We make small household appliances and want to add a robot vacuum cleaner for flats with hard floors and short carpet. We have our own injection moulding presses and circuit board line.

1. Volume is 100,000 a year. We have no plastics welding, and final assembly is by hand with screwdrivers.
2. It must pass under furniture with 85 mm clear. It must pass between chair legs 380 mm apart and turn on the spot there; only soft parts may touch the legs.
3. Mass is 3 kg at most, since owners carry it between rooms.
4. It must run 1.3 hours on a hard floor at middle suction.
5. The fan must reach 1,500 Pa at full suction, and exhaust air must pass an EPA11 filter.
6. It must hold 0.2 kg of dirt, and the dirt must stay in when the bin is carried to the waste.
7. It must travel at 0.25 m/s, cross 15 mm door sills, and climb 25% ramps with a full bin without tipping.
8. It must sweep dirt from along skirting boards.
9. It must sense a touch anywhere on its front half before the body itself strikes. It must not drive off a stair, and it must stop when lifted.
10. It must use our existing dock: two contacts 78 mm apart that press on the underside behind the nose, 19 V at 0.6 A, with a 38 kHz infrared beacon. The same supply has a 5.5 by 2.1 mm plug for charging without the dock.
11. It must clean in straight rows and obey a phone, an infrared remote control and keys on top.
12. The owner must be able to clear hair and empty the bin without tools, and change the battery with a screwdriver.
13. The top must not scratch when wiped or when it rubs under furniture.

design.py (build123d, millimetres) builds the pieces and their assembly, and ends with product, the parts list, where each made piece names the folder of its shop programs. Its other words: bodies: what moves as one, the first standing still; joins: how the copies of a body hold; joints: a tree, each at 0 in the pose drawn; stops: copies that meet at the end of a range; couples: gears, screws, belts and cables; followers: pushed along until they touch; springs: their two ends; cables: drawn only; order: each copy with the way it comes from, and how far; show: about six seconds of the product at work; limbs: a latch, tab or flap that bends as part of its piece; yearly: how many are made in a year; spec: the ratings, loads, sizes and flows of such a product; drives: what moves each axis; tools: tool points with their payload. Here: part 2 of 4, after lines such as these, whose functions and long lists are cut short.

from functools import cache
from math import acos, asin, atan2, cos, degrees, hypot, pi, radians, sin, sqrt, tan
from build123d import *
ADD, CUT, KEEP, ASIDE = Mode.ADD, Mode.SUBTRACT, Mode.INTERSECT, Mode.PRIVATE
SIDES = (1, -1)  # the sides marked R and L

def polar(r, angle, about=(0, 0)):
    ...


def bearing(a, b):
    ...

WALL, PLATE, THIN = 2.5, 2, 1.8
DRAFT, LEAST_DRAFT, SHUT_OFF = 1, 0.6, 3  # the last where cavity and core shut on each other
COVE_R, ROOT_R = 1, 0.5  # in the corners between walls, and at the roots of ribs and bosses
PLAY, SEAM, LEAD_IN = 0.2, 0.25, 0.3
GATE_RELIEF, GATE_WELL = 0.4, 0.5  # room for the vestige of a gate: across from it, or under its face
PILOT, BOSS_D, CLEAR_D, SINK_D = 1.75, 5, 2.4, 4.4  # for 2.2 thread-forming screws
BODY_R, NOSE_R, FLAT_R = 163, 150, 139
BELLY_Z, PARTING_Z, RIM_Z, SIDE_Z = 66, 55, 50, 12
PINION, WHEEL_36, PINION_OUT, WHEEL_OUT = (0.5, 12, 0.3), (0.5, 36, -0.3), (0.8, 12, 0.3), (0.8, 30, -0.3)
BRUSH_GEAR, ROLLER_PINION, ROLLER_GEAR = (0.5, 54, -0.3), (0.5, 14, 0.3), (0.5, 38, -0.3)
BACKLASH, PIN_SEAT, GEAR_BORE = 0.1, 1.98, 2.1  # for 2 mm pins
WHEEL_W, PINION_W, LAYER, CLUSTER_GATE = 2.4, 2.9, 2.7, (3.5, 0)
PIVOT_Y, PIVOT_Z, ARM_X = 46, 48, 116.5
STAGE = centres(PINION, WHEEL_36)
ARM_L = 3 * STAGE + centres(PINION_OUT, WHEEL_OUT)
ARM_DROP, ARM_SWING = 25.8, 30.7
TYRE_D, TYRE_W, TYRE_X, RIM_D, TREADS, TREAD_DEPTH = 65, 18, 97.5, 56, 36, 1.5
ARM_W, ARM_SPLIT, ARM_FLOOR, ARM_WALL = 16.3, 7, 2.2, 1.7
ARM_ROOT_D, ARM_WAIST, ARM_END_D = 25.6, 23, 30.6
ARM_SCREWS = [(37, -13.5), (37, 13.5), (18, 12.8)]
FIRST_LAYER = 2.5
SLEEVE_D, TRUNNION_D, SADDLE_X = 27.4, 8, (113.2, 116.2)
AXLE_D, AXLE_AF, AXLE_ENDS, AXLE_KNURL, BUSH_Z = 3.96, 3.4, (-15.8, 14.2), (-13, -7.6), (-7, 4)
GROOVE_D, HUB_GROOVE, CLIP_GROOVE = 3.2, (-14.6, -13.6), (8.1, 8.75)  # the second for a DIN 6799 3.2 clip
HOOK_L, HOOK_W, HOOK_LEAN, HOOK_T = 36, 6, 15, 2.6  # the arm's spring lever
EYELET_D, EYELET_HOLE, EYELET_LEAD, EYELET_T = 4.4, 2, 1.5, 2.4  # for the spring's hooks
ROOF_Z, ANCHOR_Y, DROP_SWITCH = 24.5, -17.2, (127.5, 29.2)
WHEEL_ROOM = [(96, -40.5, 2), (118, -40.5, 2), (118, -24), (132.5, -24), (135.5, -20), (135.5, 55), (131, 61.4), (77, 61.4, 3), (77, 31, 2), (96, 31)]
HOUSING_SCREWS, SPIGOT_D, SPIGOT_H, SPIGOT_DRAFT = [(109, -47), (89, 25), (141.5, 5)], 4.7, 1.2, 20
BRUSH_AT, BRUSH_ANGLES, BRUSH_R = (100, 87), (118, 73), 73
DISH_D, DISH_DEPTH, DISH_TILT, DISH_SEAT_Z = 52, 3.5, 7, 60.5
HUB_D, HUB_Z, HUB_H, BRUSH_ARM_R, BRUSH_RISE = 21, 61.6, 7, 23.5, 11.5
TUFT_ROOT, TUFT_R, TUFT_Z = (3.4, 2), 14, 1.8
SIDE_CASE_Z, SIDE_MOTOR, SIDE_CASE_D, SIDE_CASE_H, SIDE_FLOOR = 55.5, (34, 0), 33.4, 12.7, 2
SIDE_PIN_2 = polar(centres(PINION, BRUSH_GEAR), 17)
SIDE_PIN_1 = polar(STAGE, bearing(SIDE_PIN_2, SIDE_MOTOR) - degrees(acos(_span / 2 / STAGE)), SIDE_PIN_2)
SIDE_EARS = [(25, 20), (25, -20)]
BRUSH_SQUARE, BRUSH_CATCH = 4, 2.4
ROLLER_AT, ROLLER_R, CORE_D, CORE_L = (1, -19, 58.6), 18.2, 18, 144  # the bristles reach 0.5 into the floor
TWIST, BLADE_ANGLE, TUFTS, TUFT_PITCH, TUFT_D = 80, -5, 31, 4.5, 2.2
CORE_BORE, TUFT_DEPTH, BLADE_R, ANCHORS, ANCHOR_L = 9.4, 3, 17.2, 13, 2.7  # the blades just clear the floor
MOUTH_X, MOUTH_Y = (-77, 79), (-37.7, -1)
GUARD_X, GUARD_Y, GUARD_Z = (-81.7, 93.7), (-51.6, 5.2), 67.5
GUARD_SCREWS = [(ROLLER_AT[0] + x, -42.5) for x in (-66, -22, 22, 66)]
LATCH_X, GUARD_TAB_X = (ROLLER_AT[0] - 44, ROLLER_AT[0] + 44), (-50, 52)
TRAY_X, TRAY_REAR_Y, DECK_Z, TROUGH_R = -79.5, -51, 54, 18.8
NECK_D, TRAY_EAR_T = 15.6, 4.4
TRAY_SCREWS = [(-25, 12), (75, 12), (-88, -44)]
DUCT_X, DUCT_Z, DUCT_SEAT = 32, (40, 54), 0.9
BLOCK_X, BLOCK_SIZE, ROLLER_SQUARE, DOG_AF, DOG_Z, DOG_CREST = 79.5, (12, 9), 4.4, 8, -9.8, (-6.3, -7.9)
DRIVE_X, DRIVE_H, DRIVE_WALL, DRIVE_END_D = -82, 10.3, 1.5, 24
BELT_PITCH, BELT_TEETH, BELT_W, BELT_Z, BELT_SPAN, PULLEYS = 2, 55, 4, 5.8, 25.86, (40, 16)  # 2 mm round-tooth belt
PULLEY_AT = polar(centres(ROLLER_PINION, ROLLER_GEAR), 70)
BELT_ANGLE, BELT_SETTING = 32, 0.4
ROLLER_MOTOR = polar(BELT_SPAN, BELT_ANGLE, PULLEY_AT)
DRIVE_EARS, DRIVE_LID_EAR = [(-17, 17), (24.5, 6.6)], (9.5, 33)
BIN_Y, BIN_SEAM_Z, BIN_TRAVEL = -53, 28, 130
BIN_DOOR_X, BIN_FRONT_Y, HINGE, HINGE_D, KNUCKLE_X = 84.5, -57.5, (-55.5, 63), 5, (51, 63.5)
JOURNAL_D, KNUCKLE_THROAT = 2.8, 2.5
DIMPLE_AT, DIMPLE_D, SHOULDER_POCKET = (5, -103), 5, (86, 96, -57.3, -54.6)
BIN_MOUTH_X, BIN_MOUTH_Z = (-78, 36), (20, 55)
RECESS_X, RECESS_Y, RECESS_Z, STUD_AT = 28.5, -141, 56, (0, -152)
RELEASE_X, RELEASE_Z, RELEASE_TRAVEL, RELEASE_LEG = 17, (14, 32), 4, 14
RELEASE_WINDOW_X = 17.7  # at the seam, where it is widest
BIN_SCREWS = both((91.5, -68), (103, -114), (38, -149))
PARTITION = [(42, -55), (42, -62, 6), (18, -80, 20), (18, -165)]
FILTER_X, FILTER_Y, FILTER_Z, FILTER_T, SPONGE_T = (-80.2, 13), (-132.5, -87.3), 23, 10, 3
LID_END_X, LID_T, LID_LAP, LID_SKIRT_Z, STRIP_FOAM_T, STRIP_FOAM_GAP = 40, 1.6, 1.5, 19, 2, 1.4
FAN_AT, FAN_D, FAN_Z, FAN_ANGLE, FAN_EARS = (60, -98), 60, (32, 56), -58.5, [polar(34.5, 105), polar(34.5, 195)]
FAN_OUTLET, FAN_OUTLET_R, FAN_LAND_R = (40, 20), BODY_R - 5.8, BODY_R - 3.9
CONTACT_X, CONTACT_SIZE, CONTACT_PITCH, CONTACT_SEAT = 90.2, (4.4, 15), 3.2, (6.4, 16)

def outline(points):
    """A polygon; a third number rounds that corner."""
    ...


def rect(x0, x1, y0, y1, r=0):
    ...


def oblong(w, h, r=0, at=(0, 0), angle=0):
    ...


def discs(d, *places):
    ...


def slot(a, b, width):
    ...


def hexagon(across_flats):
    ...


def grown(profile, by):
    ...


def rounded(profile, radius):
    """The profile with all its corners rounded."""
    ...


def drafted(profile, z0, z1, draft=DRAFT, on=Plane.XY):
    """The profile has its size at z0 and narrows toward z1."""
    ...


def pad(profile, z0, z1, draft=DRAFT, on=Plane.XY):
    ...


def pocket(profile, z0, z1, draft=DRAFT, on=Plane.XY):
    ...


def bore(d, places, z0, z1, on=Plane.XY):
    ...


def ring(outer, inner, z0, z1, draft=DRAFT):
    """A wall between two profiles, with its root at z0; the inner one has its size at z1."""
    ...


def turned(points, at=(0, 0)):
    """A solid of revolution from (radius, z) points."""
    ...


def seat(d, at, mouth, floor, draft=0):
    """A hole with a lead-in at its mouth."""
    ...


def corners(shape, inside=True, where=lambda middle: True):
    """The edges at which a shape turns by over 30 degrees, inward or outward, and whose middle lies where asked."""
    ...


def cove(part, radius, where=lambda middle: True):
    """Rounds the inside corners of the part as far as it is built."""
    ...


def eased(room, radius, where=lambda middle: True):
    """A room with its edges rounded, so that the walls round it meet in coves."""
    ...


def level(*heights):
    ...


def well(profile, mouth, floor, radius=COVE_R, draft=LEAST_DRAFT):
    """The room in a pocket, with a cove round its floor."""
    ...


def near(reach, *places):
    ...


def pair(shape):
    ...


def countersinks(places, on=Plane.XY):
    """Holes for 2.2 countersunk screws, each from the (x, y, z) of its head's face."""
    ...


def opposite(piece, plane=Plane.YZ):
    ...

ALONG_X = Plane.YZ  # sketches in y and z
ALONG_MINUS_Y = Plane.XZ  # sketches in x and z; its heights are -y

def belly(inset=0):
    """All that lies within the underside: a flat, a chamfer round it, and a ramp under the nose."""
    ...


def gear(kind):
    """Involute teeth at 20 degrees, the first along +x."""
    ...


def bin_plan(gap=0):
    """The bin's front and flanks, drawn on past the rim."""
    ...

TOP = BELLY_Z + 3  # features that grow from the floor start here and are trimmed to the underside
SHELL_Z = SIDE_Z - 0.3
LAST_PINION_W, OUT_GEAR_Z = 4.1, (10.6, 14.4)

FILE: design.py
def make_axle_gear():
    z0, z1 = OUT_GEAR_Z
    with BuildPart() as part:
        pad(gear(WHEEL_OUT), z0, z1, 0)
        pad(discs(7.6), z0, CLIP_GROOVE[1] + 0.05)
        add(ring(discs(18), discs(8), z1, 12.8), mode=CUT)
        pocket(hexagon(AXLE_AF - 0.04), BUSH_Z[1], z1, 0)
    return part.part


def brush_catch(z, gap=0):
    """Two ribs in a brush's socket, and their grooves in the square."""
    y = BRUSH_SQUARE / 2 - gap
    return Sketch([outline([(way * u, z + v) for u, v in ((y + 0.2, -0.9), (y - 0.45, -0.25), (y - 0.45, 0.25), (y + 0.2, 0.9))]) for way in SIDES])


def make_brush_gear():
    """Output gear of a side gearbox, with its shaft and the brush's square."""
    z0, top = SIDE_FLOOR + 0.2, SIDE_CASE_Z - HUB_Z
    with BuildPart() as part:
        pad(gear(BRUSH_GEAR), z0 + 0.1, z0 + 2.8, 0)
        pad(discs(8), z0 + 0.1, z0 - 0.1, 0)
        pad(discs(5.9), z0, top + 0.2, LEAST_DRAFT)
        pad(oblong(BRUSH_SQUARE, BRUSH_SQUARE, 0.5), top + 0.2, top - 4.5, LEAST_DRAFT)
        pad(discs(5), z0 + 2.8, z0 + 6)
        seat(GEAR_BORE, (0, 0), z0 + 6, 0.7)
        pocket(discs(1.5), 0.7, top + 1.5, LEAST_DRAFT)
        pocket(brush_catch(top - BRUSH_CATCH, 0.03), -3, 3, 0, ALONG_X)
    return part.part


# ---------------------------------------------------------------- wheel arm: the pivot is z, pointing outboard; x runs to the axle

PINS = [(STAGE * k, 0) for k in (1, 2, 3)]
PIN_Z, PIN_L = (1, 1, 2.1), 14
AXLE = (ARM_L, 0)
HOOK_ANGLE = 90 + ARM_DROP - HOOK_LEAN
HOOK_EYELET = polar(EYELET_LEAD, HOOK_ANGLE - 90, polar(HOOK_L, HOOK_ANGLE))
MOTOR_SCREW = 8.5


def arm_plan(inset=0):
    with BuildSketch() as sketch:
        Circle(ARM_ROOT_D / 2 - inset)
        add(rect(0, ARM_L, inset - ARM_WAIST / 2, ARM_WAIST / 2 - inset))
        add(discs(ARM_END_D - 2 * inset, AXLE))
        if not inset:
            add(discs(BOSS_D + 1.8, *ARM_SCREWS))
    return sketch.sketch


@cache
def make_arm_base_right():
    with BuildPart() as part:
        pad(arm_plan() + discs(SLEEVE_D + 2), ARM_SPLIT, 0)
        pocket(rounded(arm_plan(ARM_WALL), COVE_R), ARM_SPLIT, ARM_FLOOR)
        cove(part, ROOT_R, level(ARM_FLOOR))
        add(ring(arm_plan(ARM_WALL / 2 + 0.03), rounded(arm_plan(ARM_WALL), COVE_R), ARM_SPLIT, ARM_SPLIT + 0.8, 0))  # lap
        add(ring(discs(SLEEVE_D), discs(24.7), 0, -5, LEAST_DRAFT))  # journal round the motor
        pad(discs(11.6, AXLE), 1, BUSH_Z[0])
        pad(discs(11.6, AXLE), 1, BUSH_Z[1] + 4)
        for k, at in enumerate(PINS):
            pad(discs(4.4, at), 1, FIRST_LAYER + k * LAYER - 0.1)
            seat(PIN_SEAT, at, FIRST_LAYER + k * LAYER - 0.1, PIN_Z[k] - 0.1)
        seat(7.96, AXLE, BUSH_Z[0], BUSH_Z[0] + 4)  # for 4 x 8 x 4 bushes
        seat(7.96, AXLE, BUSH_Z[1] + 4, BUSH_Z[1])
        pocket(discs(6.6, AXLE), BUSH_Z[1], BUSH_Z[0] + 4, LEAST_DRAFT)
        bore(6.5, [(0, 0)], 0, ARM_FLOOR)
        bore(2.2, [(0, MOTOR_SCREW), (0, -MOTOR_SCREW)], 0, ARM_FLOOR)
        bore(PILOT, ARM_SCREWS, 0.9, ARM_SPLIT + 1)
    return part.part


ARM_SCREW_Z = ARM_SPLIT + 4


@cache
def make_arm_lid_right():
    inside, tip = ARM_W - 1.6, polar(HOOK_L, HOOK_ANGLE)
    with BuildPart() as part:
        pad(arm_plan(), ARM_SPLIT, ARM_W)
        pad(slot((0, 0), tip, HOOK_W) + discs(EYELET_D, HOOK_EYELET), ARM_SPLIT, ARM_SPLIT + HOOK_T, 0)  # spring lever
        pad(Rot(Z=HOOK_ANGLE) * rect(0, HOOK_L - 4.5, -HOOK_W / 2, 2.2 - HOOK_W / 2), ARM_SPLIT + HOOK_T, ARM_W - 0.4, LEAST_DRAFT)
        pad(discs(TRUNNION_D + 3), ARM_W, 18.8)
        pad(discs(TRUNNION_D), 18.8, 21.5, 0)
        pocket(rounded(arm_plan(ARM_WALL), COVE_R), ARM_SPLIT, inside)
        cove(part, ARM_WALL / 2, level(inside))
        pocket(arm_plan(ARM_WALL / 2), ARM_SPLIT, ARM_SPLIT + 0.9, 0)
        pocket(discs(5), inside, 20)
        pocket(discs(10, AXLE), inside, inside + GATE_RELIEF, 45)  # clears the axle gear's gate
        ends = [FIRST_LAYER + k * LAYER + WHEEL_W + (PINION_W if k < 2 else LAST_PINION_W) + 0.15 for k in range(3)]
        pad(discs(5.6, PINS[2]), ARM_W, ARM_W + 0.8)  # backs the last pin's seat
        for at, z, foot in zip(PINS, ends, PIN_Z):
            pad(discs(4.4, at), inside + 0.5, z)
            seat(PIN_SEAT, at, z, foot + PIN_L + 0.15)
        bore(EYELET_HOLE, [HOOK_EYELET], ARM_SPLIT, ARM_SPLIT + HOOK_T)
        bore(CLEAR_D, ARM_SCREWS, ARM_SPLIT, ARM_W)
        pocket(discs(4.5, *ARM_SCREWS), ARM_W, ARM_SCREW_Z, LEAST_DRAFT)
    return part.part


def make_arm_base_left():
    return opposite(make_arm_base_right(), Plane.XZ)


def make_arm_lid_left():
    return opposite(make_arm_lid_right(), Plane.XZ)


def axle_shank():
    r, g = AXLE_D / 2, GROOVE_D / 2
    (a, b), (c, d) = HUB_GROOVE, CLIP_GROOVE
    return turned([(0, AXLE_ENDS[0]), (r, AXLE_ENDS[0]), (r, a), (g, a), (g, b), (r, b), (r, c), (g, c), (g, d), (0, d)])


def make_axle():
    """The hub is moulded onto its knurl and groove; a clip behind the outer bush keeps it in the arm."""
    with BuildPart() as part:
        add(axle_shank())
        pad(hexagon(AXLE_AF), CLIP_GROOVE[1], AXLE_ENDS[1], 0)
    return part.part


AXLE_IN_HUB = Pos(0, 0, ARM_X - TYRE_X)


def rim_keys():
    return Sketch([Rot(Z=60 * k + 30) * rect(RIM_D / 2 - 1, RIM_D / 2 + 1, -1.2, 1.2) for k in range(6)])


def make_wheel_hub():
    """z = 0 is the closed inboard face."""
    r, socket = RIM_D / 2, ARM_X - TYRE_X + BUSH_Z[0] - 0.2
    with BuildPart() as part:
        add(turned([(0, 0.6), (r - 3, 0.6), (r - 2.8, 0), (r + 1.2, 0), (r + 1.2, 1.4), (r, 1.4), (r - 0.25, TYRE_W - 0.4), (r - 1.95, TYRE_W - 0.4), (r - 2.2, 2.6, COVE_R), (0, 2.6)]))
        pad(discs(8), 2, socket)
        for k in range(6):  # spokes and the tyre's keys
            pad(Rot(Z=60 * k) * rect(3.2, r - 1.5, -0.7, 0.7), 2, socket - 1.5)
        cove(part, ROOT_R, lambda p: 2 < p.Z < socket - 2)
        pad(rim_keys(), 1.4, TYRE_W - 4)
        add(axle_shank().moved(AXLE_IN_HUB), mode=CUT)
    return part.part


def make_tyre():
    r, mid = TYRE_D / 2, TYRE_W / 2
    with BuildPart() as part:
        add(turned([(RIM_D / 2 + 1.2, 0), (r - 0.3, 0, 1), (r, mid - 0.7), (r - 0.6, mid - 0.4), (r - 0.6, mid + 0.4), (r, mid + 0.7), (r - 0.3, TYRE_W, 1),
                    (RIM_D / 2 - 0.25, TYRE_W), (RIM_D / 2 - 0.25, TYRE_W - 0.4), (RIM_D / 2, 1.4), (RIM_D / 2 + 1.2, 1.4)]))
        for row, (z0, z1) in enumerate(((0, mid - 0.2), (TYRE_W, mid + 0.2))):  # two staggered rows of blocks
            pocket(Sketch([Rot(Z=360 * (k + row / 2) / TREADS) * rect(r - TREAD_DEPTH, r + 1, -0.75, 0.75) for k in range(TREADS)]), z0, z1, 0)
        pocket(rim_keys(), 1.4, TYRE_W - 4)
    return part.part


def hook_y(z, lean):
    """Where the leading edge of the arm's spring lever crosses a height."""
    way = 1 if lean > 0 else -1
    return PIVOT_Y - (PIVOT_Z - z) * tan(radians(lean)) - way * HOOK_W / 2 / cos(radians(lean))


HOOK_X = ARM_X + ARM_SPLIT + HOOK_T / 2
HOOK_Y, HOOK_Z = polar(EYELET_LEAD, 180 - HOOK_LEAN, polar(HOOK_L, -90 - HOOK_LEAN, (PIVOT_Y, PIVOT_Z)))
SPRING_ENDS = ANCHOR_Y + EYELET_HOLE / 2, HOOK_Y - EYELET_HOLE / 2  # where its two hooks bear
EAR_Z = PIVOT_Z - SPIGOT_H - PLATE


def anchor_window():
    """Through it a tapered finger of the core forms the underside of the spring's eyelet."""
    heights = ROOF_Z + 3, HOOK_Z + EYELET_T / 2
    finger = drafted(oblong(EYELET_D + 1.8, 2 * EYELET_D + 1.8, 0, (HOOK_X, ANCHOR_Y - EYELET_D / 2)), *heights, SHUT_OFF)
    return finger & drafted(rect(110, 140, ANCHOR_Y - 3.3, 0), *heights, LEAST_DRAFT)


def housing_form(grow, z_mouth):
    """Wheel arch, arm tunnel and motor hood, as the room inside or grown by a wall."""
    plan = grown(outline(WHEEL_ROOM), grow) if grow else outline(WHEEL_ROOM)
    raised_y, raised_z = polar(ARM_L, 180 - ARM_DROP + ARM_SWING, (PIVOT_Y, PIVOT_Z))
    r = TYRE_D / 2 + 1.3 + grow
    with BuildPart() as part:
        pad(discs(2 * r, (raised_y, raised_z)) + outline([(raised_y + way * (r + more), z) for way, more, z in ((-1, 0, raised_z), (1, 0, raised_z), (1, 0.2, 50), (-1, 0.2, 50))]), 90, 125, 0, ALONG_X)
        add(drafted(rect(WHEEL_ROOM[0][0] - grow, WHEEL_ROOM[1][0] + grow, -60, 60), z_mouth, 0, LEAST_DRAFT), mode=KEEP)
        if not grow:
            fillet(corners(part.part, False, lambda p: p.Z < z_mouth), THIN / 2)
        add(drafted(plan, z_mouth, 0, LEAST_DRAFT), mode=KEEP)
        for reach, roof in ((rect(115.6 - grow, 145, -24 - grow, 70), ROOF_Z + THIN - grow), (rect(70, 120, 20, 70), 33 - grow)):
            room = drafted(reach & plan, z_mouth, roof, LEAST_DRAFT)
            add(room if grow else eased(room, THIN / 2, level(roof)))
    return part.part


@cache
def make_wheel_housing_right():
    sx, sy = DROP_SWITCH
    with BuildPart() as part:
        add(housing_form(THIN, PIVOT_Z))
        cove(part, THIN / 2)
        for at, root in zip(HOUSING_SCREWS, ((109, -40), (89, 31), (136, 5))):
            pad(slot(at, root, 7.5), PIVOT_Z, EAR_Z)
        add(housing_form(0, PIVOT_Z), mode=CUT)
        pad(rect(SADDLE_X[0], SADDLE_X[1] - 0.2, 30.5, 62), 32.5, PIVOT_Z - 6)
        pad(rect(SADDLE_X[1] - 1.4, SADDLE_X[1], 30.2, 62), ROOF_Z + 1, 33)
        bore(SLEEVE_D + 2 * PLAY, [(PIVOT_Y, PIVOT_Z)], SADDLE_X[0] - 1, SADDLE_X[1] + 1, ALONG_X)
        lead_in = outline([polar(TRUNNION_D / 2 + PLAY, a, (PIVOT_Y, PIVOT_Z)) for a in (-20, 200)] + [(PIVOT_Y - 5, PIVOT_Z + 1), (PIVOT_Y + 5, PIVOT_Z + 1)])
        pocket(discs(TRUNNION_D + 2 * PLAY, (PIVOT_Y, PIVOT_Z)) + lead_in, 134, 140, 0, ALONG_X)
        ends = hook_y(ROOF_Z, HOOK_LEAN) - 0.02, hook_y(ROOF_Z, HOOK_LEAN - ARM_SWING) + 0.02  # the arm's two stops
        pocket(rect(ARM_X + ARM_SPLIT - 0.6, ARM_X + ARM_W + 0.3, *ends), ROOF_Z - 1, ROOF_Z + 3, 0)
        pocket(rect(ARM_X + ARM_SPLIT - 0.6, ARM_X + ARM_SPLIT + HOOK_T + 0.4, ends[0] - 1, ends[0] + 1), ROOF_Z - 1, ROOF_Z + 3, 0)  # passes the lever's eyelet
        y, top = ANCHOR_Y - 2.8, HOOK_Z - EYELET_T / 2  # the spring's anchor: a web on the wheel arch with a buttress and an eyelet
        pad(rect(119, HOOK_X + 6, y - 2.6, y) + rect(HOOK_X + 4, HOOK_X + 6, y - 1, y + 14), ROOF_Z + 0.5, top, LEAST_DRAFT)
        pad(slot((HOOK_X, y), (HOOK_X, ANCHOR_Y), EYELET_D), top + EYELET_T, top, 0)
        add(anchor_window(), mode=CUT)
        bore(EYELET_HOLE, [(HOOK_X, ANCHOR_Y)], top, top + EYELET_T)
        pad(discs(1.85, (sx - 3.25, sy), (sx + 3.25, sy)), ROOF_Z + 0.5, ROOF_Z - 5, 0)
        pocket(discs(SPIGOT_D + 0.1, *HOUSING_SCREWS), PIVOT_Z, PIVOT_Z - SPIGOT_H, SPIGOT_DRAFT)
        bore(CLEAR_D, HOUSING_SCREWS, EAR_Z, PIVOT_Z)
        pocket(oblong(6, 15, 2, (83, PIVOT_Y)), 30, 34, 0)  # for the motor's lead
    return part.part


def make_wheel_housing_left():
    return opposite(make_wheel_housing_right())


# ---------------------------------------------------------------- side brushes

SIDE_LAYER_2, SIDE_LAYER_1 = SIDE_FLOOR + 0.2, SIDE_FLOOR + 0.2 + LAYER
CLUSTER_H = WHEEL_W + PINION_W


def side_plan(inset=0):
    return slot((0, 0), SIDE_MOTOR, SIDE_CASE_D - 2 * inset)


def side_ears():
    return Sketch([slot((x, y), (x, y * 0.8), 6.5) for x, y in SIDE_EARS])


def make_side_gear_case():
    with BuildPart() as part:
        pad(side_plan(), SIDE_CASE_H, 0)
        pad(side_ears(), SIDE_CASE_H, SIDE_CASE_H - PLATE, 0)
        add(well(side_plan(1.6), SIDE_CASE_H, SIDE_FLOOR, 0.8, DRAFT), mode=CUT)
        pad(discs(11.2), 0, SIDE_CASE_Z - DISH_SEAT_Z + 0.2)
        for at, z in ((SIDE_PIN_1, SIDE_LAYER_1 - 0.1), (SIDE_PIN_2, SIDE_LAYER_2 - 0.1)):
            pad(discs(4.4, at), 1, z)
            seat(PIN_SEAT, at, z, 0.9)
        seat(8.04, (0, 0), SIDE_FLOOR, SIDE_FLOOR - 6, LEAST_DRAFT)  # for a 6 x 8 x 6 bush
        bore(6.6, [(0, 0)], -5, 0)
        bore(CLEAR_D, SIDE_EARS, 0, SIDE_CASE_H)
    return part.part


SIDE_MOTOR_SCREWS = [polar(MOTOR_SCREW, a, SIDE_MOTOR) for a in (-60, 120)]


def make_side_gear_lid():
    z = SIDE_CASE_H
    with BuildPart() as part:
        pad(side_plan() + side_ears(), z, z + PLATE)
        add(ring(side_plan(1.75), side_plan(3), z, z - 1.2))
        for at, end in ((SIDE_PIN_1, SIDE_LAYER_1 + CLUSTER_H), (SIDE_PIN_2, SIDE_LAYER_2 + CLUSTER_H), ((0, 0), SIDE_FLOOR + 6.2)):
            pad(discs(4.4, at), z, end + 0.15)
            seat(PIN_SEAT, at, end + 0.15, z + 0.3)
        bore(6.5, [SIDE_MOTOR], z, z + PLATE)
        bore(2.2, SIDE_MOTOR_SCREWS, z, z + PLATE)
        bore(CLEAR_D, SIDE_EARS, z, z + PLATE)
    return part.part


def tuft_plane(k):
    """Along one arm of a side brush: x outward, rising toward the floor."""
    return Plane(Rot(Z=120 * k) * Pos(0, 0, TUFT_Z) * Rot(Y=-BRUSH_RISE))


def make_side_brush_hub():
    r = HUB_D / 2
    with BuildPart() as part:
        add(turned([(0, 0), (r, 0), (r - 0.1, HUB_H - 1.6, 1.5), (r / 2, HUB_H - 0.3, 20), (0, HUB_H)]))
        for k in range(3):
            section = rect(-3, 3, -2, 2, 1)
            pad(section, r - 3, BRUSH_ARM_R, 1, Plane(tuft_plane(k).origin, x_dir=tuft_plane(k).y_dir, z_dir=tuft_plane(k).x_dir))
            pocket(rect(TUFT_R, BRUSH_ARM_R + 1, -TUFT_ROOT[0] / 2, TUFT_ROOT[0] / 2), -TUFT_ROOT[1] / 2, TUFT_ROOT[1] / 2, 0, tuft_plane(k))
        add(ring(discs(HUB_D - 4.4), discs(9), 0, HUB_H - 3.2), mode=CUT)
        pocket(oblong(BRUSH_SQUARE - 0.06, BRUSH_SQUARE - 0.06, 0.5), 0, 4.7, LEAST_DRAFT)
        pad(brush_catch(BRUSH_CATCH), -1.3, 1.3, 0, ALONG_X)
    return part.part


def make_side_tuft():
    half, neck, spread = TUFT_ROOT[0] / 2, BRUSH_ARM_R + 2, 7.5
    width = lambda x: half + (spread - half) * (x - neck) / (BRUSH_R - neck)
    edge = [(TUFT_R, -half), (neck, -half)]
    for k in range(9):
        split = neck + 12 + 7 * (k % 2)
        edge += [(BRUSH_R - k % 3 * 0.6, spread * (-1 + (2 * k + u) / 9)) for u in (0.25, 1.75)]
        edge += [(split, width(split) * (-1 + 2 * (k + 1) / 9))] if k < 8 else []
    with BuildPart() as part:
        pad(outline(edge + [(neck, half), (TUFT_R, half)]), -TUFT_ROOT[1] / 2, TUFT_ROOT[1] / 2, 0)
    return part.part


def make_felt_washer():
    with BuildPart() as part:
        pad(discs(14.5), 0, 1, 0)
        bore(6, [(0, 0)], 0, 1)
    return part.part


# ---------------------------------------------------------------- roller: its axis is z, toward the right; x points to the floor

ROLLER_Y, ROLLER_Z = ROLLER_AT[1:]
PLUG_DEPTH, PLUG_FLANGE, CORE_WEB_Z = 9, (5.6, 3), TUFT_PITCH / 2


def tuft_places():
    """Along one V of bristles: (angle, z) of each tuft."""
    return [(TWIST * abs(z) / (CORE_L / 2), z) for z in (TUFT_PITCH * (k - TUFTS // 2) for k in range(TUFTS))]


ROWS = [-BLADE_ANGLE - 60 + 120 * k for k in range(3)]
BLADES = [-BLADE_ANGLE + 120 * k for k in range(3)]


def anchor_places():
    """Along one blade: (angle, z) of each hole that its material flows into."""
    return [(TWIST * abs(z) / (CORE_L / 2), z) for z in (2 * TUFT_PITCH * (k - ANCHORS // 2) + 1 for k in range(ANCHORS))]


def core_holes():
    return [(row + a, z) for rows, places in ((ROWS, tuft_places()), (BLADES, anchor_places())) for row in rows for a, z in places]


def drilling(angle, z, depth=TUFT_DEPTH, point=0.3 * TUFT_D):
    """A blind hole in the core's wall, with the drill's point."""
    r, floor, top = TUFT_D / 2, CORE_D / 2 - depth, CORE_D / 2 + 0.5
    return turned([(0, floor - point), (r, floor), (r, top), (0, top)]).moved(Pos(0, 0, z) * Rot(Z=angle) * Rot(Y=90))


def plug_section(keyed, fit=0):
    """The drive's end has three keys, between the rows of tufts."""
    keys = [Rot(Z=a + TWIST) * rect(0, CORE_BORE / 2 + 2 + fit / 2, -1.5 - fit / 2, 1.5 + fit / 2) for a in BLADES]
    return discs(CORE_BORE + fit) + keys if keyed else discs(CORE_BORE + fit)


def make_roller_core(drilled=True):
    end = CORE_L / 2
    with BuildPart() as part:
        pad(discs(CORE_D), -end, end, 0)
        for way in SIDES:
            pocket(discs(CORE_BORE), way * end, CORE_WEB_Z + way * 1.5, LEAST_DRAFT)
        pocket(plug_section(True), -end, PLUG_DEPTH + 0.5 - end, LEAST_DRAFT)
        if drilled:
            add([drilling(*hole) for hole in core_holes()], mode=CUT)
    return part.part


def chevron(section, half_length):
    """A section that winds both ways from the middle, into a V."""
    half = Solid.extrude_linear_with_rotation(section.face(), (0, 0, 0), (0, 0, half_length), TWIST * half_length / (CORE_L / 2))
    return [half, half.mirror(Plane.XY)]


def make_roller_blade():
    """Moulded onto the core, to which it bonds, and anchored in a row of its holes."""
    r = CORE_D / 2 - 0.02
    with BuildPart() as part:
        foot = (discs(2 * r + 2.4) - discs(2 * r)) & outline([(0, 0), polar(20, -15), polar(20, 15)])
        add(chevron(foot + rect(r + 0.5, BLADE_R, -0.6, 0.6), CORE_L / 2 - 2))
        add([drilling(*place, ANCHOR_L, 0) for place in anchor_places()])  # trapped air keeps them short of the holes' points
    return part.part


def make_bristle_row():
    floor = CORE_D / 2 - TUFT_DEPTH
    tuft = turned([(0, floor), (TUFT_D / 2, floor), (TUFT_D / 2, CORE_D / 2 + 0.2), (2.7, ROLLER_R - 0.3), (0, ROLLER_R - 0.3)]).moved(Rot(Y=90))
    with BuildPart() as part:
        add([tuft.moved(Pos(0, 0, z) * Rot(Z=a)) for a, z in tuft_places()])
    return part.part


def make_drive_plug():
    """z = 0 meets the core's end; the cup behind it catches hair."""
    t = PLUG_FLANGE[0]
    with BuildPart() as part:
        add(turned([(0, 0), (10.5, 0), (10.4, -t), (9, -t), (8.9, -1.8), (0, -1.8)]))
        pad(oblong(DOG_AF + 4, DOG_AF + 4, 2.5), -1, -t)
        pad(plug_section(True, 0.06), 0, PLUG_DEPTH, LEAST_DRAFT)
        pocket(discs(CORE_BORE - 3.6), PLUG_DEPTH, 1.8)
        pocket(oblong(DOG_AF + PLAY, DOG_AF + PLAY), -t, -0.2, LEAST_DRAFT)
        cove(part, ROOT_R, lambda p: p.Z < -0.1 or hypot(p.X, p.Y) < CORE_BORE / 3)  # all but the face that meets the core
        pocket(oblong(DOG_AF + PLAY + 2 * LEAD_IN, DOG_AF + PLAY + 2 * LEAD_IN, ROOT_R + LEAD_IN), -t, LEAD_IN + 0.05 - t, 45)
    return part.part


PIN_JOURNAL, PIN_TIP, PIN_HEAD, ROLLER_PIN_L, ROLLER_PIN_KNURL = 2.98, 2.6, (4.4, 1), 15.5, (-14.5, -7.5)
PIN_HEAD_Z, IDLER_END = BLOCK_X - ROLLER_AT[0] + 6 + PLAY, PLUG_FLANGE[1] + 3.3


def make_idler_plug():
    t = PLUG_FLANGE[1]
    with BuildPart() as part:
        add(turned([(0, 0), (10.5, 0), (10.4, -t), (9, -t), (8.9, -1.8), (3.1, -1.8), (2.9, -IDLER_END), (0, -IDLER_END)]))
        pad(plug_section(False, 0.06), 0, PLUG_DEPTH, LEAST_DRAFT)
        pocket(discs(CORE_BORE - 3.6), PLUG_DEPTH, 5.5)
        seat(PIN_TIP - 0.05, (0, 0), -IDLER_END, 3.5)
    return part.part


def roller_pin_profile():
    shoulder = CORE_L / 2 + IDLER_END - PIN_HEAD_Z - 0.08
    r, tip, (head, h) = PIN_JOURNAL / 2, PIN_TIP / 2, PIN_HEAD
    return [(0, -ROLLER_PIN_L), (tip - LEAD_IN, -ROLLER_PIN_L), (tip, LEAD_IN - ROLLER_PIN_L), (tip, shoulder - r + tip), (r, shoulder), (r, 0), (head / 2, 0), (head / 2, h - 0.2), (head / 2 - 0.2, h), (0, h)]


def make_roller_pin():
    """Its head, behind the bush, keeps the bearing block on the roller; its tip is knurled."""
    return revolved(roller_pin_profile())


def make_bearing_block():
    w, length = BLOCK_SIZE
    with BuildPart() as part:
        pad(oblong(w, w, 3), 0, length, LEAST_DRAFT)
        seat(5.96, (0, 0), 0, 6)  # for a 3 x 6 x 6 bush
        bore(PIN_HEAD[0] + 2 * PLAY, [(0, 0)], 6, length - 1.5)
    return part.part


# ---------------------------------------------------------------- roller drive: z runs from the motor's face to the left; x toward the nose

DRIVE_PLACE = Plane((DRIVE_X, ROLLER_Y, ROLLER_Z), x_dir=(0, 1, 0), z_dir=(-1, 0, 0)).location
DRIVE_FLOOR, DRIVE_NECK, PULLEY_GATE_R, ROLLER_GATE = 1.6, 4.5, 3.5, (4, 0)
ROLLER_MOTOR_SCREWS = [polar(8, BELT_ANGLE + a, ROLLER_MOTOR) for a in (90, 270)]


def drive_plan(inset=0):
    r1, r2 = 15.4 - inset, 12.8 - inset
    flank = degrees(acos((r1 - r2) / BELT_SPAN))
    with BuildSketch() as sketch:
        Circle(DRIVE_END_D / 2 - inset)
        add([discs(2 * r1, PULLEY_AT), discs(2 * r2, ROLLER_MOTOR)])
        add(outline([polar(r, BELT_ANGLE + way * flank, at) for r, way, at in ((r1, 1, PULLEY_AT), (r1, -1, PULLEY_AT), (r2, -1, ROLLER_MOTOR), (r2, 1, ROLLER_MOTOR))]))
        if not inset:
            add([slot(ear, polar(8, bearing(ear, toward), ear), 5.6) for ear, toward in zip(DRIVE_EARS + [DRIVE_LID_EAR], (PULLEY_AT, (18, 18), (15, 20)))])
    return sketch.sketch


def make_drive_case():
    with BuildPart() as part:
        pad(drive_plan(), DRIVE_H, 0)
        pocket(drive_plan(DRIVE_WALL), DRIVE_H, DRIVE_FLOOR)
        pad(discs(NECK_D), 0, -DRIVE_NECK)
        pad(discs(5, PULLEY_AT), 0, -2)
        seat(13.02, (0, 0), -DRIVE_NECK, 0.6, LEAST_DRAFT)  # for a 686 bearing
        bore(11, [(0, 0)], 0, DRIVE_FLOOR)
        seat(PIN_SEAT, PULLEY_AT, DRIVE_FLOOR, -1.1)
        for at, d in zip([ROLLER_MOTOR, *ROLLER_MOTOR_SCREWS], (10.1, 2.7, 2.7)):  # slots, to set the belt's tension
            pocket(slot(*[polar(way * BELT_SETTING, BELT_ANGLE, at) for way in SIDES], d), 0, DRIVE_FLOOR, 0)
        pocket(discs(CLEAR_D + 0.3, *DRIVE_EARS), 0, DRIVE_H, 0.8)
        pocket(discs(PILOT, DRIVE_LID_EAR), DRIVE_H, 3, 0.8)
    return part.part


def make_drive_lid():
    top = DRIVE_H + DRIVE_WALL
    with BuildPart() as part:
        pad(drive_plan(), DRIVE_H, top)
        bore(PIN_SEAT, [PULLEY_AT], DRIVE_H, top - 0.85)
        pocket(discs(2 * PULLEY_GATE_R + 2.6, PULLEY_AT) - discs(2 * PULLEY_GATE_R - 2.6, PULLEY_AT), DRIVE_H, DRIVE_H + GATE_RELIEF, 0)  # clears the pulley's gate
        countersinks([(*at, top) for at in DRIVE_EARS + [DRIVE_LID_EAR]])
    return part.part


def make_roller_gear():
    with BuildPart() as part:
        pad(Rot(Z=ROLLER_GEAR_ANGLE) * gear(ROLLER_GEAR), 1.9, 5.2, 0)
        pad(discs(8), 1.9, 0.6, 0)
        pad(discs(6.02), 0.6, -DRIVE_NECK, 0)
        pad(oblong(ROLLER_SQUARE, ROLLER_SQUARE, 0.3), -DRIVE_NECK, DOG_Z, LEAST_DRAFT)
        pocket(discs(2.6), 5.2, -3.5, LEAST_DRAFT)
        pocket(discs(2.6, ROLLER_GATE), 5.2, 5.2 - GATE_WELL, 30)  # sinks the gate under the face that the pulley passes
    return part.part


def make_drive_dog():
    """Pressed on the gear's square, against the bearing. It is crowned, so that the roller tilts into place on a close fit."""
    square = oblong(DOG_AF, DOG_AF, 0.6)
    with BuildPart() as part:
        pad(square, *DOG_CREST, 0)
        pad(square, DOG_CREST[0], -DRIVE_NECK, 9)
        pad(square, DOG_CREST[1], DOG_Z, 9)
        pocket(oblong(ROLLER_SQUARE - 0.06, ROLLER_SQUARE - 0.06, 0.27), -DRIVE_NECK, DOG_Z, LEAST_DRAFT)
        pocket(oblong(ROLLER_SQUARE + 0.5, ROLLER_SQUARE + 0.5), -DRIVE_NECK, -DRIVE_NECK - 0.4, 45)
    return part.part

BELT_LAND, BELT_BACK, BELT_TOOTH = 0.25, 0.38, [(0.22, 0.7), (0.48, 0.47), (0.68, 0)]
PULLEY_R = [n * BELT_PITCH / (2 * pi) for n in PULLEYS]
BELT_SLOPE = asin((PULLEY_R[0] - PULLEY_R[1]) / BELT_SPAN)
BELT_RUN = BELT_SPAN * cos(BELT_SLOPE)


def pulley(teeth):
    """Round grooves, the first along +x."""
    r = teeth * BELT_PITCH / (2 * pi) - BELT_LAND
    groove = [(-0.8, 0), (-0.56, 0.55), (-0.25, 0.8), (0.25, 0.8), (0.56, 0.55), (0.8, 0)]
    return outline([polar(r - depth, 360 * k / teeth + degrees(u / (r + BELT_LAND))) for k in range(teeth) for u, depth in groove])


def make_cluster_pulley():
    z0, z1 = BELT_Z - 0.3, DRIVE_H - 0.2
    with BuildPart() as part:
        pad(gear(ROLLER_PINION), DRIVE_FLOOR + 0.15, z0, 0)
        pad(pulley(PULLEYS[0]), z0, z1, 0)
        add(ring(discs(20), discs(2 * PULLEY_GATE_R + 1.8), z1, BELT_Z + 1.5), mode=CUT)
        bore(GEAR_BORE, [(0, 0)], 0, z1)
    return part.part


def make_motor_pulley():
    with BuildPart() as part:
        pad(pulley(PULLEYS[1]), BELT_Z - 0.2, DRIVE_H - 0.3, 0)
        pad(discs(13), BELT_Z - 0.2, BELT_Z - 1.2, 0)
        bore(2.22, [(0, 0)], 0, DRIVE_H)  # on the motor's knurl
    return part.part


def belt_point(s, h):
    """s along the loop from where it leaves the large pulley, h outside the pitch line."""
    (r1, r2), a = PULLEY_R, BELT_SLOPE
    wrap = r2 * (pi - 2 * a)
    if s < BELT_RUN:
        return (r1 + h) * sin(a) + s * cos(a), (r1 + h) * cos(a) - s * sin(a)
    if s < BELT_RUN + wrap:
        return polar(r2 + h, degrees(pi / 2 - a - (s - BELT_RUN) / r2), (BELT_SPAN, 0))
    s -= BELT_RUN + wrap
    if s < BELT_RUN:
        return BELT_SPAN + (r2 + h) * sin(a) - s * cos(a), -(r2 + h) * cos(a) - s * sin(a)
    return polar(r1 + h, degrees(a - pi / 2 - (s - BELT_RUN) / r1))


def make_belt():
    r1, r2 = (r + BELT_BACK for r in PULLEY_R)
    flank = 90 - degrees(BELT_SLOPE)
    tooth = [(-u, depth) for u, depth in BELT_TOOTH[::-1]] + BELT_TOOTH
    with BuildPart() as part:
        with BuildSketch():
            with BuildLine():
                ThreePointArc(polar(r1, flank), (-r1, 0), polar(r1, -flank))
                ThreePointArc(*[polar(r2, a, (BELT_SPAN, 0)) for a in (flank, 0, -flank)])
                for a in (flank, -flank):
                    Line(polar(r1, a), polar(r2, a, (BELT_SPAN, 0)))
            make_face()
            add(outline([belt_point((k + 0.5) * BELT_PITCH + u, -BELT_LAND - depth) for k in range(BELT_TEETH) for u, depth in tooth]), mode=CUT)
        extrude(amount=BELT_W)
    return part.part


# ---------------------------------------------------------------- roller tray and guard

GUARD_UNDER = GUARD_Z - PLATE
TRAY_TOP, LATCH_Z = GUARD_UNDER - 0.1, 63.2
TRAY_EARS = [(ROLLER_Y + u, ROLLER_Z - v) for u, v in DRIVE_EARS]
CONTACT_Z = BIN_SEAM_Z + CONTACT_SIZE[1] / 2


def duct_seal_plan(gap=0):
    return rect(-DUCT_X - 5 - gap, DUCT_X + 5 + gap, DUCT_Z[0] - 5 - gap, DUCT_Z[1] + 5 + gap, 3)


@cache
def make_roller_tray():
    r, deck, rear = TROUGH_R + PLATE, DECK_Z + PLATE, TRAY_REAR_Y
    x0, x1, (w, length) = TRAY_X, BLOCK_X - 0.2, BLOCK_SIZE
    with BuildPart() as part:
        pad(rect(x0, GUARD_X[1] - 0.1, rear, GUARD_Y[1]), DECK_Z, deck, 0)
        # trough, duct, rear wall, and the pocket of the bearing block
        add(drafted(discs(2 * r, (ROLLER_Y, ROLLER_Z)), x0 - 1, x1 + 1, 0, ALONG_X) & drafted(rect(x0, x1, -60, 20), DECK_Z, 30, LEAST_DRAFT))
        pad(rect(x0, x1, ROLLER_Y - r, ROLLER_Y + r), deck, TRAY_TOP)
        pad(rect(-DUCT_X - PLATE, DUCT_X + PLATE, rear + 1, ROLLER_Y), DECK_Z, DUCT_Z[0] - PLATE)
        wall = rect(x0, GUARD_X[1] - 0.1, rear, rear + 2.2)
        pad(wall, deck, BELLY_Z - WALL - 0.1, LEAST_DRAFT)
        pad(wall, DECK_Z, BIN_SEAM_Z - 3, LEAST_DRAFT)
        pad(Sketch([rect(x - 10, x + 10, rear, rear + 2.2) for x in LATCH_X]), deck, LATCH_Z + PLATE, LEAST_DRAFT)
        cradle = rect(x1 - 1, BLOCK_X + length + 2, ROLLER_Y - w / 2 - 2, ROLLER_Y + w / 2 + 2)
        pad(cradle, deck, TRAY_TOP - 1.4)
        pad(cradle, DECK_Z, ROLLER_Z - w / 2 - PLATE)
        cove(part, COVE_R)
        # the ears, and the drive's end plate
        pad(rect(x0, x0 + TRAY_EAR_T, 0, TRAY_EARS[1][0] + 3), DECK_Z, deck, 0)
        for at, root in zip(TRAY_SCREWS, ((-25, 3), (75, 3), (-77, -44))):
            pad(slot(at, root, 7), DECK_Z, deck, 0)
        for (y, z), (y0, y1) in zip(TRAY_EARS, ((TRAY_EARS[0][0] - 3.5, ROLLER_Y), (ROLLER_Y, TRAY_EARS[1][0] + 3))):
            pad(rect(x0, x0 + TRAY_EAR_T, y0, y1), DECK_Z, z - 3.2, LEAST_DRAFT)
        pad(discs(BOSS_D, *TRAY_EARS), x0 + 1, DRIVE_X, 1, ALONG_X)
        hollow = discs(2 * TROUGH_R, (ROLLER_Y, ROLLER_Z)) + outline([(ROLLER_Y + way * (TROUGH_R + more), z) for way, more, z in ((-1, 0, ROLLER_Z), (1, 0, ROLLER_Z), (1, 0.15, TOP), (-1, 0.15, TOP))])
        add(eased(drafted(hollow, x0, x1, 0, ALONG_X) & drafted(rect(x0 + 1.8, x1 - 1.8, -60, 20), TOP, 30, LEAST_DRAFT), COVE_R, lambda p: p.Z < TOP - 1), mode=CUT)
        pocket(rect(x0 - 1, x1 + 1, ROLLER_Y - r - 1, ROLLER_Y - TROUGH_R + 3), TOP, 62)  # under the scraper
        pocket(rect(x1 - 0.1, BLOCK_X + length + 0.3, ROLLER_Y - w / 2 - 0.25, ROLLER_Y + w / 2 + 0.25), TOP, ROLLER_Z - w / 2, LEAST_DRAFT)
        pocket(rect(x1 - 0.1, BLOCK_X + length + 1.2, ROLLER_Y - w / 2 - 1.15, ROLLER_Y + w / 2 + 1.15), TRAY_TOP - 1.4, TRAY_TOP - 3.4, 30)  # the block's lead-in
        pocket(rect(x1 - 4, x1 + 1, ROLLER_Y - 3.8, ROLLER_Y + 3.8), TOP, DECK_Z + 0.5)
        pocket(rect(-DUCT_X, DUCT_X, *DUCT_Z, 2), -rear + 1, -ROLLER_Y + 2, LEAST_DRAFT, ALONG_MINUS_Y)
        pocket(duct_seal_plan(PLAY), -rear, -rear - DUCT_SEAT, LEAST_DRAFT, ALONG_MINUS_Y)
        windows = [rect(x - 7, x + 7, LATCH_Z - 3.5, LATCH_Z + 0.1) for x in LATCH_X] + [oblong(*CONTACT_SIZE, 0, (CONTACT_X, CONTACT_Z))]
        pocket(Sketch(windows), -rear + 1, -rear - 3, 0, ALONG_MINUS_Y)
        bore(NECK_D + 2 * PLAY, [(ROLLER_Y, ROLLER_Z)], DRIVE_X, x0 + 3, ALONG_X)
        bore(PILOT, TRAY_EARS, DRIVE_X, x0 + TRAY_EAR_T + 0.1, ALONG_X)
        bore(CLEAR_D, TRAY_SCREWS, DECK_Z, deck)
    return part.part


GUARD_CREASE_Y, SCRAPER_T, LATCH_W, LATCH_ROOM = -45, 1.2, 13, 27


def latch_room(x):
    return drafted(rect(x - LATCH_ROOM / 2, x + LATCH_ROOM / 2, GUARD_Y[0] - 1, GUARD_CREASE_Y + 0.2, 1.5), GUARD_Z, LATCH_Z, SHUT_OFF)


def latch_flanks(x, z, draft):
    """A latch is widest at its barb, and narrows from there toward z."""
    return drafted(oblong(LATCH_W, 20, 0, (x, GUARD_CREASE_Y)), LATCH_Z, z, draft)


@cache
def make_roller_guard():
    (x0, x1), (y0, y1), top, under = GUARD_X, GUARD_Y, GUARD_Z, GUARD_UNDER
    skirt = BELLY_Z - WALL + 0.1
    with BuildPart() as part:
        pad(outline([(y1, skirt), (y1 - 0.1, top, 0.8), (GUARD_CREASE_Y, top), (y0, top - 2.2), (y0, skirt)]), x0, x1, 0, ALONG_X)
        add(drafted(rect(x0, x1, y0 - 1, y1 + 1, 1), skirt, top), mode=KEEP)
        pocket(outline([(y1 - THIN, skirt), (y1 - THIN - 0.05, under), (GUARD_CREASE_Y, under), (y0 + 1.5, skirt)]), x0 + THIN, x1 - THIN, 0, ALONG_X)
        pocket(rect(*MOUTH_X, *MOUTH_Y, 1), skirt, top, 0)
        pocket(outline([(MOUTH_Y[1] - 1, top - 1.3), (MOUTH_Y[1] + 3.5, top), (MOUTH_Y[1] - 1, top)]), *MOUTH_X, 0, ALONG_X)  # the lip that leads dirt in
        bore(NECK_D + 2 * PLAY, [(ROLLER_Y, ROLLER_Z)], x0, MOUTH_X[0] + 1, ALONG_X)  # over the drive's neck
        pad(oblong(6, 1.6, 0, (BLOCK_X + BLOCK_SIZE[1] / 2, ROLLER_Y)), under, ROLLER_Z + BLOCK_SIZE[0] / 2 + 0.1)  # holds the bearing block
        for x in GUARD_TAB_X:
            tab = [(y1 - THIN, skirt + 0.1), (y1 - THIN + 0.1, skirt - 1.9), (y1 + 2.4, skirt - 1.9), (y1 + 2.4, skirt - 0.3), (y1, skirt - 0.3), (y1, skirt + 0.1)]
            pad(outline(tab), x - 6, x + 6, 0, ALONG_X)
        for x in LATCH_X:  # a sprung U with a barb
            y = GUARD_CREASE_Y
            add(latch_room(x), mode=CUT)
            spring = [(y + 1.15, under + 0.5), (y + 1, 56.4, 1.5), (y - 3.5, 56.4, 1.5), (y - 3.6, LATCH_Z - 2.8), (y - 4.7, LATCH_Z - 0.4), (y - 4.7, LATCH_Z), (y - 3.65, LATCH_Z),
                      (y - 3.6, top), (y - 2.5, top), (y - 2.4, 57.5), (y - 0.1, 57.5), (y, under + 0.5)]
            add(drafted(outline(spring), x - 7, x + 7, 0, ALONG_X) & (latch_flanks(x, TOP, DRAFT) + latch_flanks(x, 55, SHUT_OFF)))
        countersinks([(x, y, top) for x, y in GUARD_SCREWS])
    return part.part


SCRAPER_X = (MOUTH_X[0] + 0.3, MOUTH_X[1] - 0.3)
SCRAPER_SECTION = [(-40, GUARD_UNDER), (-40, GUARD_UNDER - SCRAPER_T), (-36.6, GUARD_UNDER - SCRAPER_T), (-36.5, 67), (-33.4, 74.6), (-34.3, 75), (-37.6, 67.3), (-37.6, GUARD_UNDER)]


def make_scraper():
    with BuildPart() as part:
        pad(outline(SCRAPER_SECTION), *SCRAPER_X, 0, ALONG_X)
    return part.part


def make_scraper_clamp():
    z = GUARD_UNDER - SCRAPER_T + 0.15
    with BuildPart() as part:
        pad(rect(SCRAPER_X[0], SCRAPER_X[1], -43, -37.4), z, z - PLATE, 0)
        pad(discs(BOSS_D - 0.2, *GUARD_SCREWS), z, GUARD_UNDER)
        pad(discs(BOSS_D - 0.2, *GUARD_SCREWS), z, 57.9)
        pocket(discs(PILOT, *GUARD_SCREWS), GUARD_UNDER, 58.8)
    return part.part


# ---------------------------------------------------------------- bin

def bin_section(inset):
    with BuildSketch() as plan:
        Circle(BODY_R - inset)
        add(grown(bin_plan(), -inset) if inset else bin_plan(), mode=KEEP)
        add(rect(-BIN_DOOR_X - inset, BIN_DOOR_X + inset, BIN_FRONT_Y - inset, 0, COVE_R + inset), mode=CUT)
    return plan.sketch


def bin_form(inset, z1):
    """The bin's outside from its seam to z1, or the room within it."""
    return drafted(bin_section(inset), BIN_SEAM_Z, z1, LEAST_DRAFT)


def room_plans():
    """Dust room, fan room and the release button's pocket."""
    half, x, y = THIN / 2, RELEASE_X + 2, -146.7
    dust = [(p[0] - half, *p[1:]) for p in PARTITION[:-1]] + [(PARTITION[-1][0] - half, y + THIN), (-x - THIN, y + THIN), (-x - THIN, -170), (-130, -170), (-130, -50), (PARTITION[0][0] - half, -50)]
    fan = [(p[0] + half * 1.3, p[1] - 0.8 * (k > 0), *p[2:]) for k, p in enumerate(PARTITION[:-1])] + [(PARTITION[-1][0] + half * 1.3, y + 6), (x + THIN, y + 4), (x + THIN, -170), (130, -170), (130, -50), (PARTITION[0][0] + half * 1.3, -50)]
    return outline(dust[1:]), outline(fan[1:]), rect(-x, x, -170, y)


def bin_rooms(z1):
    inside = bin_form(PLATE, z1)
    return [inside & drafted(plan, BIN_SEAM_Z, z1, LEAST_DRAFT) for plan in room_plans()]


def bin_lap(gap=0):
    """A tongue on the cover's seam, along the wall and the partition, and its rebate in the tub."""
    dust, reach = room_plans()[0], COVE_R if gap else -0.1  # the rebate takes the coves off, and the tongue stands back from them
    with BuildSketch() as sketch:
        add(bin_section(PLATE / 2 + 0.05 - gap) - bin_section(PLATE + reach))
        add((grown(dust, 0.9 + gap) - grown(dust, -reach)) & bin_section(PLATE - 0.3))
        add([rect(BIN_MOUTH_X[0] + 2 * gap, BIN_MOUTH_X[1] - 2 * gap, BIN_FRONT_Y - 3, BIN_FRONT_Y + 1), rect(-RELEASE_X - 2, RELEASE_X + 2, -170, -156),
             oblong(CONTACT_SIZE[0] + 3 - 2 * gap, 7, 0, (CONTACT_X, BIN_Y - 1))], mode=CUT)
    return sketch.sketch


def bin_notches(mouth_z, release_z):
    """The mouth and the release button's window, from the seam into tub or cover. Their edges lean for the shut-off"""
    return [drafted(rect(*BIN_MOUTH_X, BIN_FRONT_Y - 5, BIN_FRONT_Y + 2), BIN_SEAM_Z, mouth_z, SHUT_OFF),
            drafted(rect(-RELEASE_WINDOW_X, RELEASE_WINDOW_X, -BODY_R - 1, -156), BIN_SEAM_Z, release_z, SHUT_OFF)]


def wedge(x0, x1, z):
    """Between two flanks that lean for a shut-off: x0 to x1 wide at the height z, and wider toward the bin's seam."""
    spread = (z - BIN_SEAM_Z) * tan(radians(SHUT_OFF))
    return drafted(rect(x0 - spread, x1 + spread, -75, -40), BIN_SEAM_Z, TOP, SHUT_OFF)


def knuckle_wedges():
    return pair(wedge(*KNUCKLE_X, HINGE[1]))


def contact_wedge():
    return wedge(CONTACT_X - CONTACT_SEAT[0] / 2, CONTACT_X + CONTACT_SEAT[0] / 2, BIN_SEAM_Z + CONTACT_SEAT[1])


def strake(wall_y, z0, z1):
    """A layer on the tub's front that is drafted for the core, where this reaches up outside the wall"""
    lean = tan(radians(LEAST_DRAFT))
    y = wall_y - (z0 - BIN_SEAM_Z) * lean
    return drafted(outline([(y - 1, z0), (y, z0), (y + (z1 - z0) * lean, z1), (y - 1, z1)]), -BODY_R, BODY_R, 0, ALONG_X)


def hinge_relief(inset):
    """The bevel behind the door's hinge."""
    y, z = BIN_FRONT_Y, HINGE[1] - 3
    bevel = outline([(y + 2, z - 1.4 * inset - 2), (y - 9, z + 9 - 1.4 * inset), (y + 2, z + 9)])
    return drafted(bevel, -BIN_DOOR_X - inset, BIN_DOOR_X + inset, 0, ALONG_X)


def recess(inset, floor_z=RECESS_Z):
    return drafted(rect(-RECESS_X - inset, RECESS_X + inset, -175, RECESS_Y + inset, 4 + inset), TOP, floor_z - inset, 4)


def tub_rooms():
    """The rooms under the belly and under the recess, with coves. The button's flanges slide in the two inner upright corners of its pocket."""
    off_seam = lambda p: p.Z > BIN_SEAM_Z + 1
    *shallow, button = bin_rooms(RECESS_Z - PLATE)
    deep = [eased(room & belly(PLATE), COVE_R, off_seam) - recess(PLATE, BIN_SEAM_Z) - hinge_relief(PLATE) for room in bin_rooms(TOP)[:2]]
    return [a + eased(b, COVE_R, off_seam) for a, b in zip(deep, shallow)] + [eased(button, ROOT_R, lambda p: off_seam(p) and (p.Y < STUD_AT[1] or p.Z > RECESS_Z - WALL))]


def filter_plan(gap=0):
    return rect(FILTER_X[0] - gap, FILTER_X[1] + gap, FILTER_Y[0] - gap, FILTER_Y[1] + gap, max(3 + gap, 0.5))


def lid_plan(gap=0):
    """The airway over the filter, across the partition and down into the fan's room."""
    return rect(FILTER_X[0] - gap, LID_END_X + gap, FILTER_Y[0] - gap, FILTER_Y[1] + gap, max(3 + gap, 0.5))


def lid_grip(gap=0, reach=14):
    y = sum(FILTER_Y) / 2
    return rect(LID_END_X + 0.5, LID_END_X + reach + gap, y - 9 - gap, y + 9 + gap, 2)


def fan_land(half_width):
    """A flat in the bin's wall for the fan's seal."""
    return drafted(Rot(Z=FAN_ANGLE) * rect(FAN_LAND_R, 2 * BODY_R, -half_width, half_width), TOP, FAN_Z[0] - 1.5, LEAST_DRAFT)


FAN_PLACE = Pos(*FAN_AT, FAN_Z[1]) * Rot(Z=FAN_ANGLE)
FAN_SCREWS = [polar(hypot(*e), bearing((0, 0), e) + FAN_ANGLE, FAN_AT) for e in FAN_EARS]
FAN_EAR_Z, RELEASE_SEAT_Z, LAP_H = 52, 44, 1.2
EXHAUST = polar(FAN_LAND_R, FAN_ANGLE)[0], sum(FAN_Z) / 2 - 1
EXHAUST_SLOT, EXHAUST_PITCH = (31, 4.4), 5.6


@cache
def make_bin_tub():
    seam = BIN_SEAM_Z
    with BuildPart() as part:
        add(bin_form(0, TOP))
        add(tub_rooms(), mode=CUT)
        cove(part, ROOT_R, lambda p: abs(p.X) < BIN_DOOR_X - 5 and p.Y > BIN_FRONT_Y - 9 and p.Z > HINGE[1] - 5 and abs(p.X - PARTITION[0][0]) > 5)  # along the hinge's bevel
        pad(discs(BOSS_D, *BIN_SCREWS), TOP, seam, LEAST_DRAFT)
        pad(discs(BOSS_D, *FAN_SCREWS), TOP, FAN_EAR_Z)
        add(ring(discs(44, FAN_AT), discs(40.6, FAN_AT), TOP, FAN_Z[1] + 1.7))  # under the fan's rubber pad
        cove(part, ROOT_R, lambda p: near(BOSS_D / 2, *BIN_SCREWS, *FAN_SCREWS)(p) or near(FAN_D / 2 - 5, FAN_AT)(p))
        add(fan_land(FAN_OUTLET[0] / 2 + 4) & bin_form(PLATE / 2, TOP))
        pad(discs(15.5, STUD_AT), RECESS_Z - 1, RECESS_Z - 6)
        pad(discs(7, STUD_AT), RECESS_Z - 5, RELEASE_SEAT_Z)
        pad(discs(3.6, STUD_AT), RELEASE_SEAT_Z, RELEASE_SEAT_Z - 3)
        cove(part, ROOT_R, lambda p: near(4, STUD_AT)(p) and level(RECESS_Z - 6)(p))
        add(belly(), mode=KEEP)
        add([eased(recess(0), COVE_R, level(RECESS_Z)), hinge_relief(0)], mode=CUT)
        knuckle = outline([(BIN_FRONT_Y - 7, BELLY_Z - 0.2), (HINGE[0] + 2.6, BELLY_Z - 0.2, 2), (HINGE[0] + 2.6, HINGE[1] - 2.4, 0.6), (BIN_FRONT_Y - 1, HINGE[1] - 2.4)])
        add([drafted(knuckle, -BODY_R, BODY_R, 0, ALONG_X) & flanks for flanks in knuckle_wedges()])
        add(pair(drafted(rect(KNUCKLE_X[0] + 1.3, KNUCKLE_X[1] - 1.3, -63.3, -59.5), TOP, 64.3)), mode=CUT)
        add([strake(BIN_FRONT_Y, z0, HINGE[1] - 2) & flanks for z0, flanks in zip((seam, BIN_MOUTH_Z[1]), knuckle_wedges())])  # under each knuckle
        add(strake(BIN_Y, seam, seam + CONTACT_SEAT[1]) & contact_wedge())  # behind the connector's flange
        pad(oblong(7, 1.3, 0, (-CONTACT_X, BIN_Y - 0.5)), seam, seam + 3)  # land at which the gate is trimmed
        y, z, u = *HINGE, KNUCKLE_THROAT / 2  # each knuckle is a clip that opens toward the lid, across the seal's thrust
        clip = discs(JOURNAL_D + PLAY, HINGE) + outline([(y - u, z), (y - u, z - 1.5), (y - u - 0.3, z - 2.5), (y + u + 0.3, z - 2.5), (y + u, z - 1.5), (y + u, z)])
        pocket(clip, -KNUCKLE_X[1] - 1, KNUCKLE_X[1] + 1, 0, ALONG_X)
        pocket(discs(DIMPLE_D, DIMPLE_AT), BELLY_Z, BELLY_Z - 0.5, 45)
        pocket(rect(*SHOULDER_POCKET), BELLY_Z, BELLY_Z - 0.8)
        pocket(discs(11.5, STUD_AT), RECESS_Z, RECESS_Z - 4)
        pocket(discs(13, STUD_AT), RECESS_Z, RECESS_Z - 1, 45)
        bore(3.45, [STUD_AT], RECESS_Z, RELEASE_SEAT_Z + 1.8)
        add(bin_notches(BIN_MOUTH_Z[1], RELEASE_Z[1]), mode=CUT)
        pocket(oblong(CONTACT_SIZE[0], 7, 0, (CONTACT_X, BIN_Y - 1)), seam, seam + CONTACT_SIZE[1], LEAST_DRAFT)
        pocket(Sketch([oblong(*EXHAUST_SLOT, 1, (EXHAUST[0], EXHAUST[1] + k * EXHAUST_PITCH)) for k in (-1, 0, 1)]), 150, 124, LEAST_DRAFT, ALONG_MINUS_Y)  # exhaust
        pocket(bin_lap(0.08), seam, seam + LAP_H + 0.15, 0)
        bore(PILOT, BIN_SCREWS, seam, seam + 17)
        bore(PILOT, FAN_SCREWS, FAN_EAR_Z, 62)
    return part.part


CATCH_Y, CATCH_Z, BIN_SCREW_Z, BARB_Y = -72, 14.6, BIN_SEAM_Z - 2.4, WALL + 0.95 - BODY_R  # the barb has 0.7 of play, and the bin can be pushed 0.4 further
NAIL_Z, BARB_Z, GRIP_Z = 18, SHELL_Z - 3, 16.5
LEDGE_Z = FILTER_Z + FILTER_T + SPONGE_T
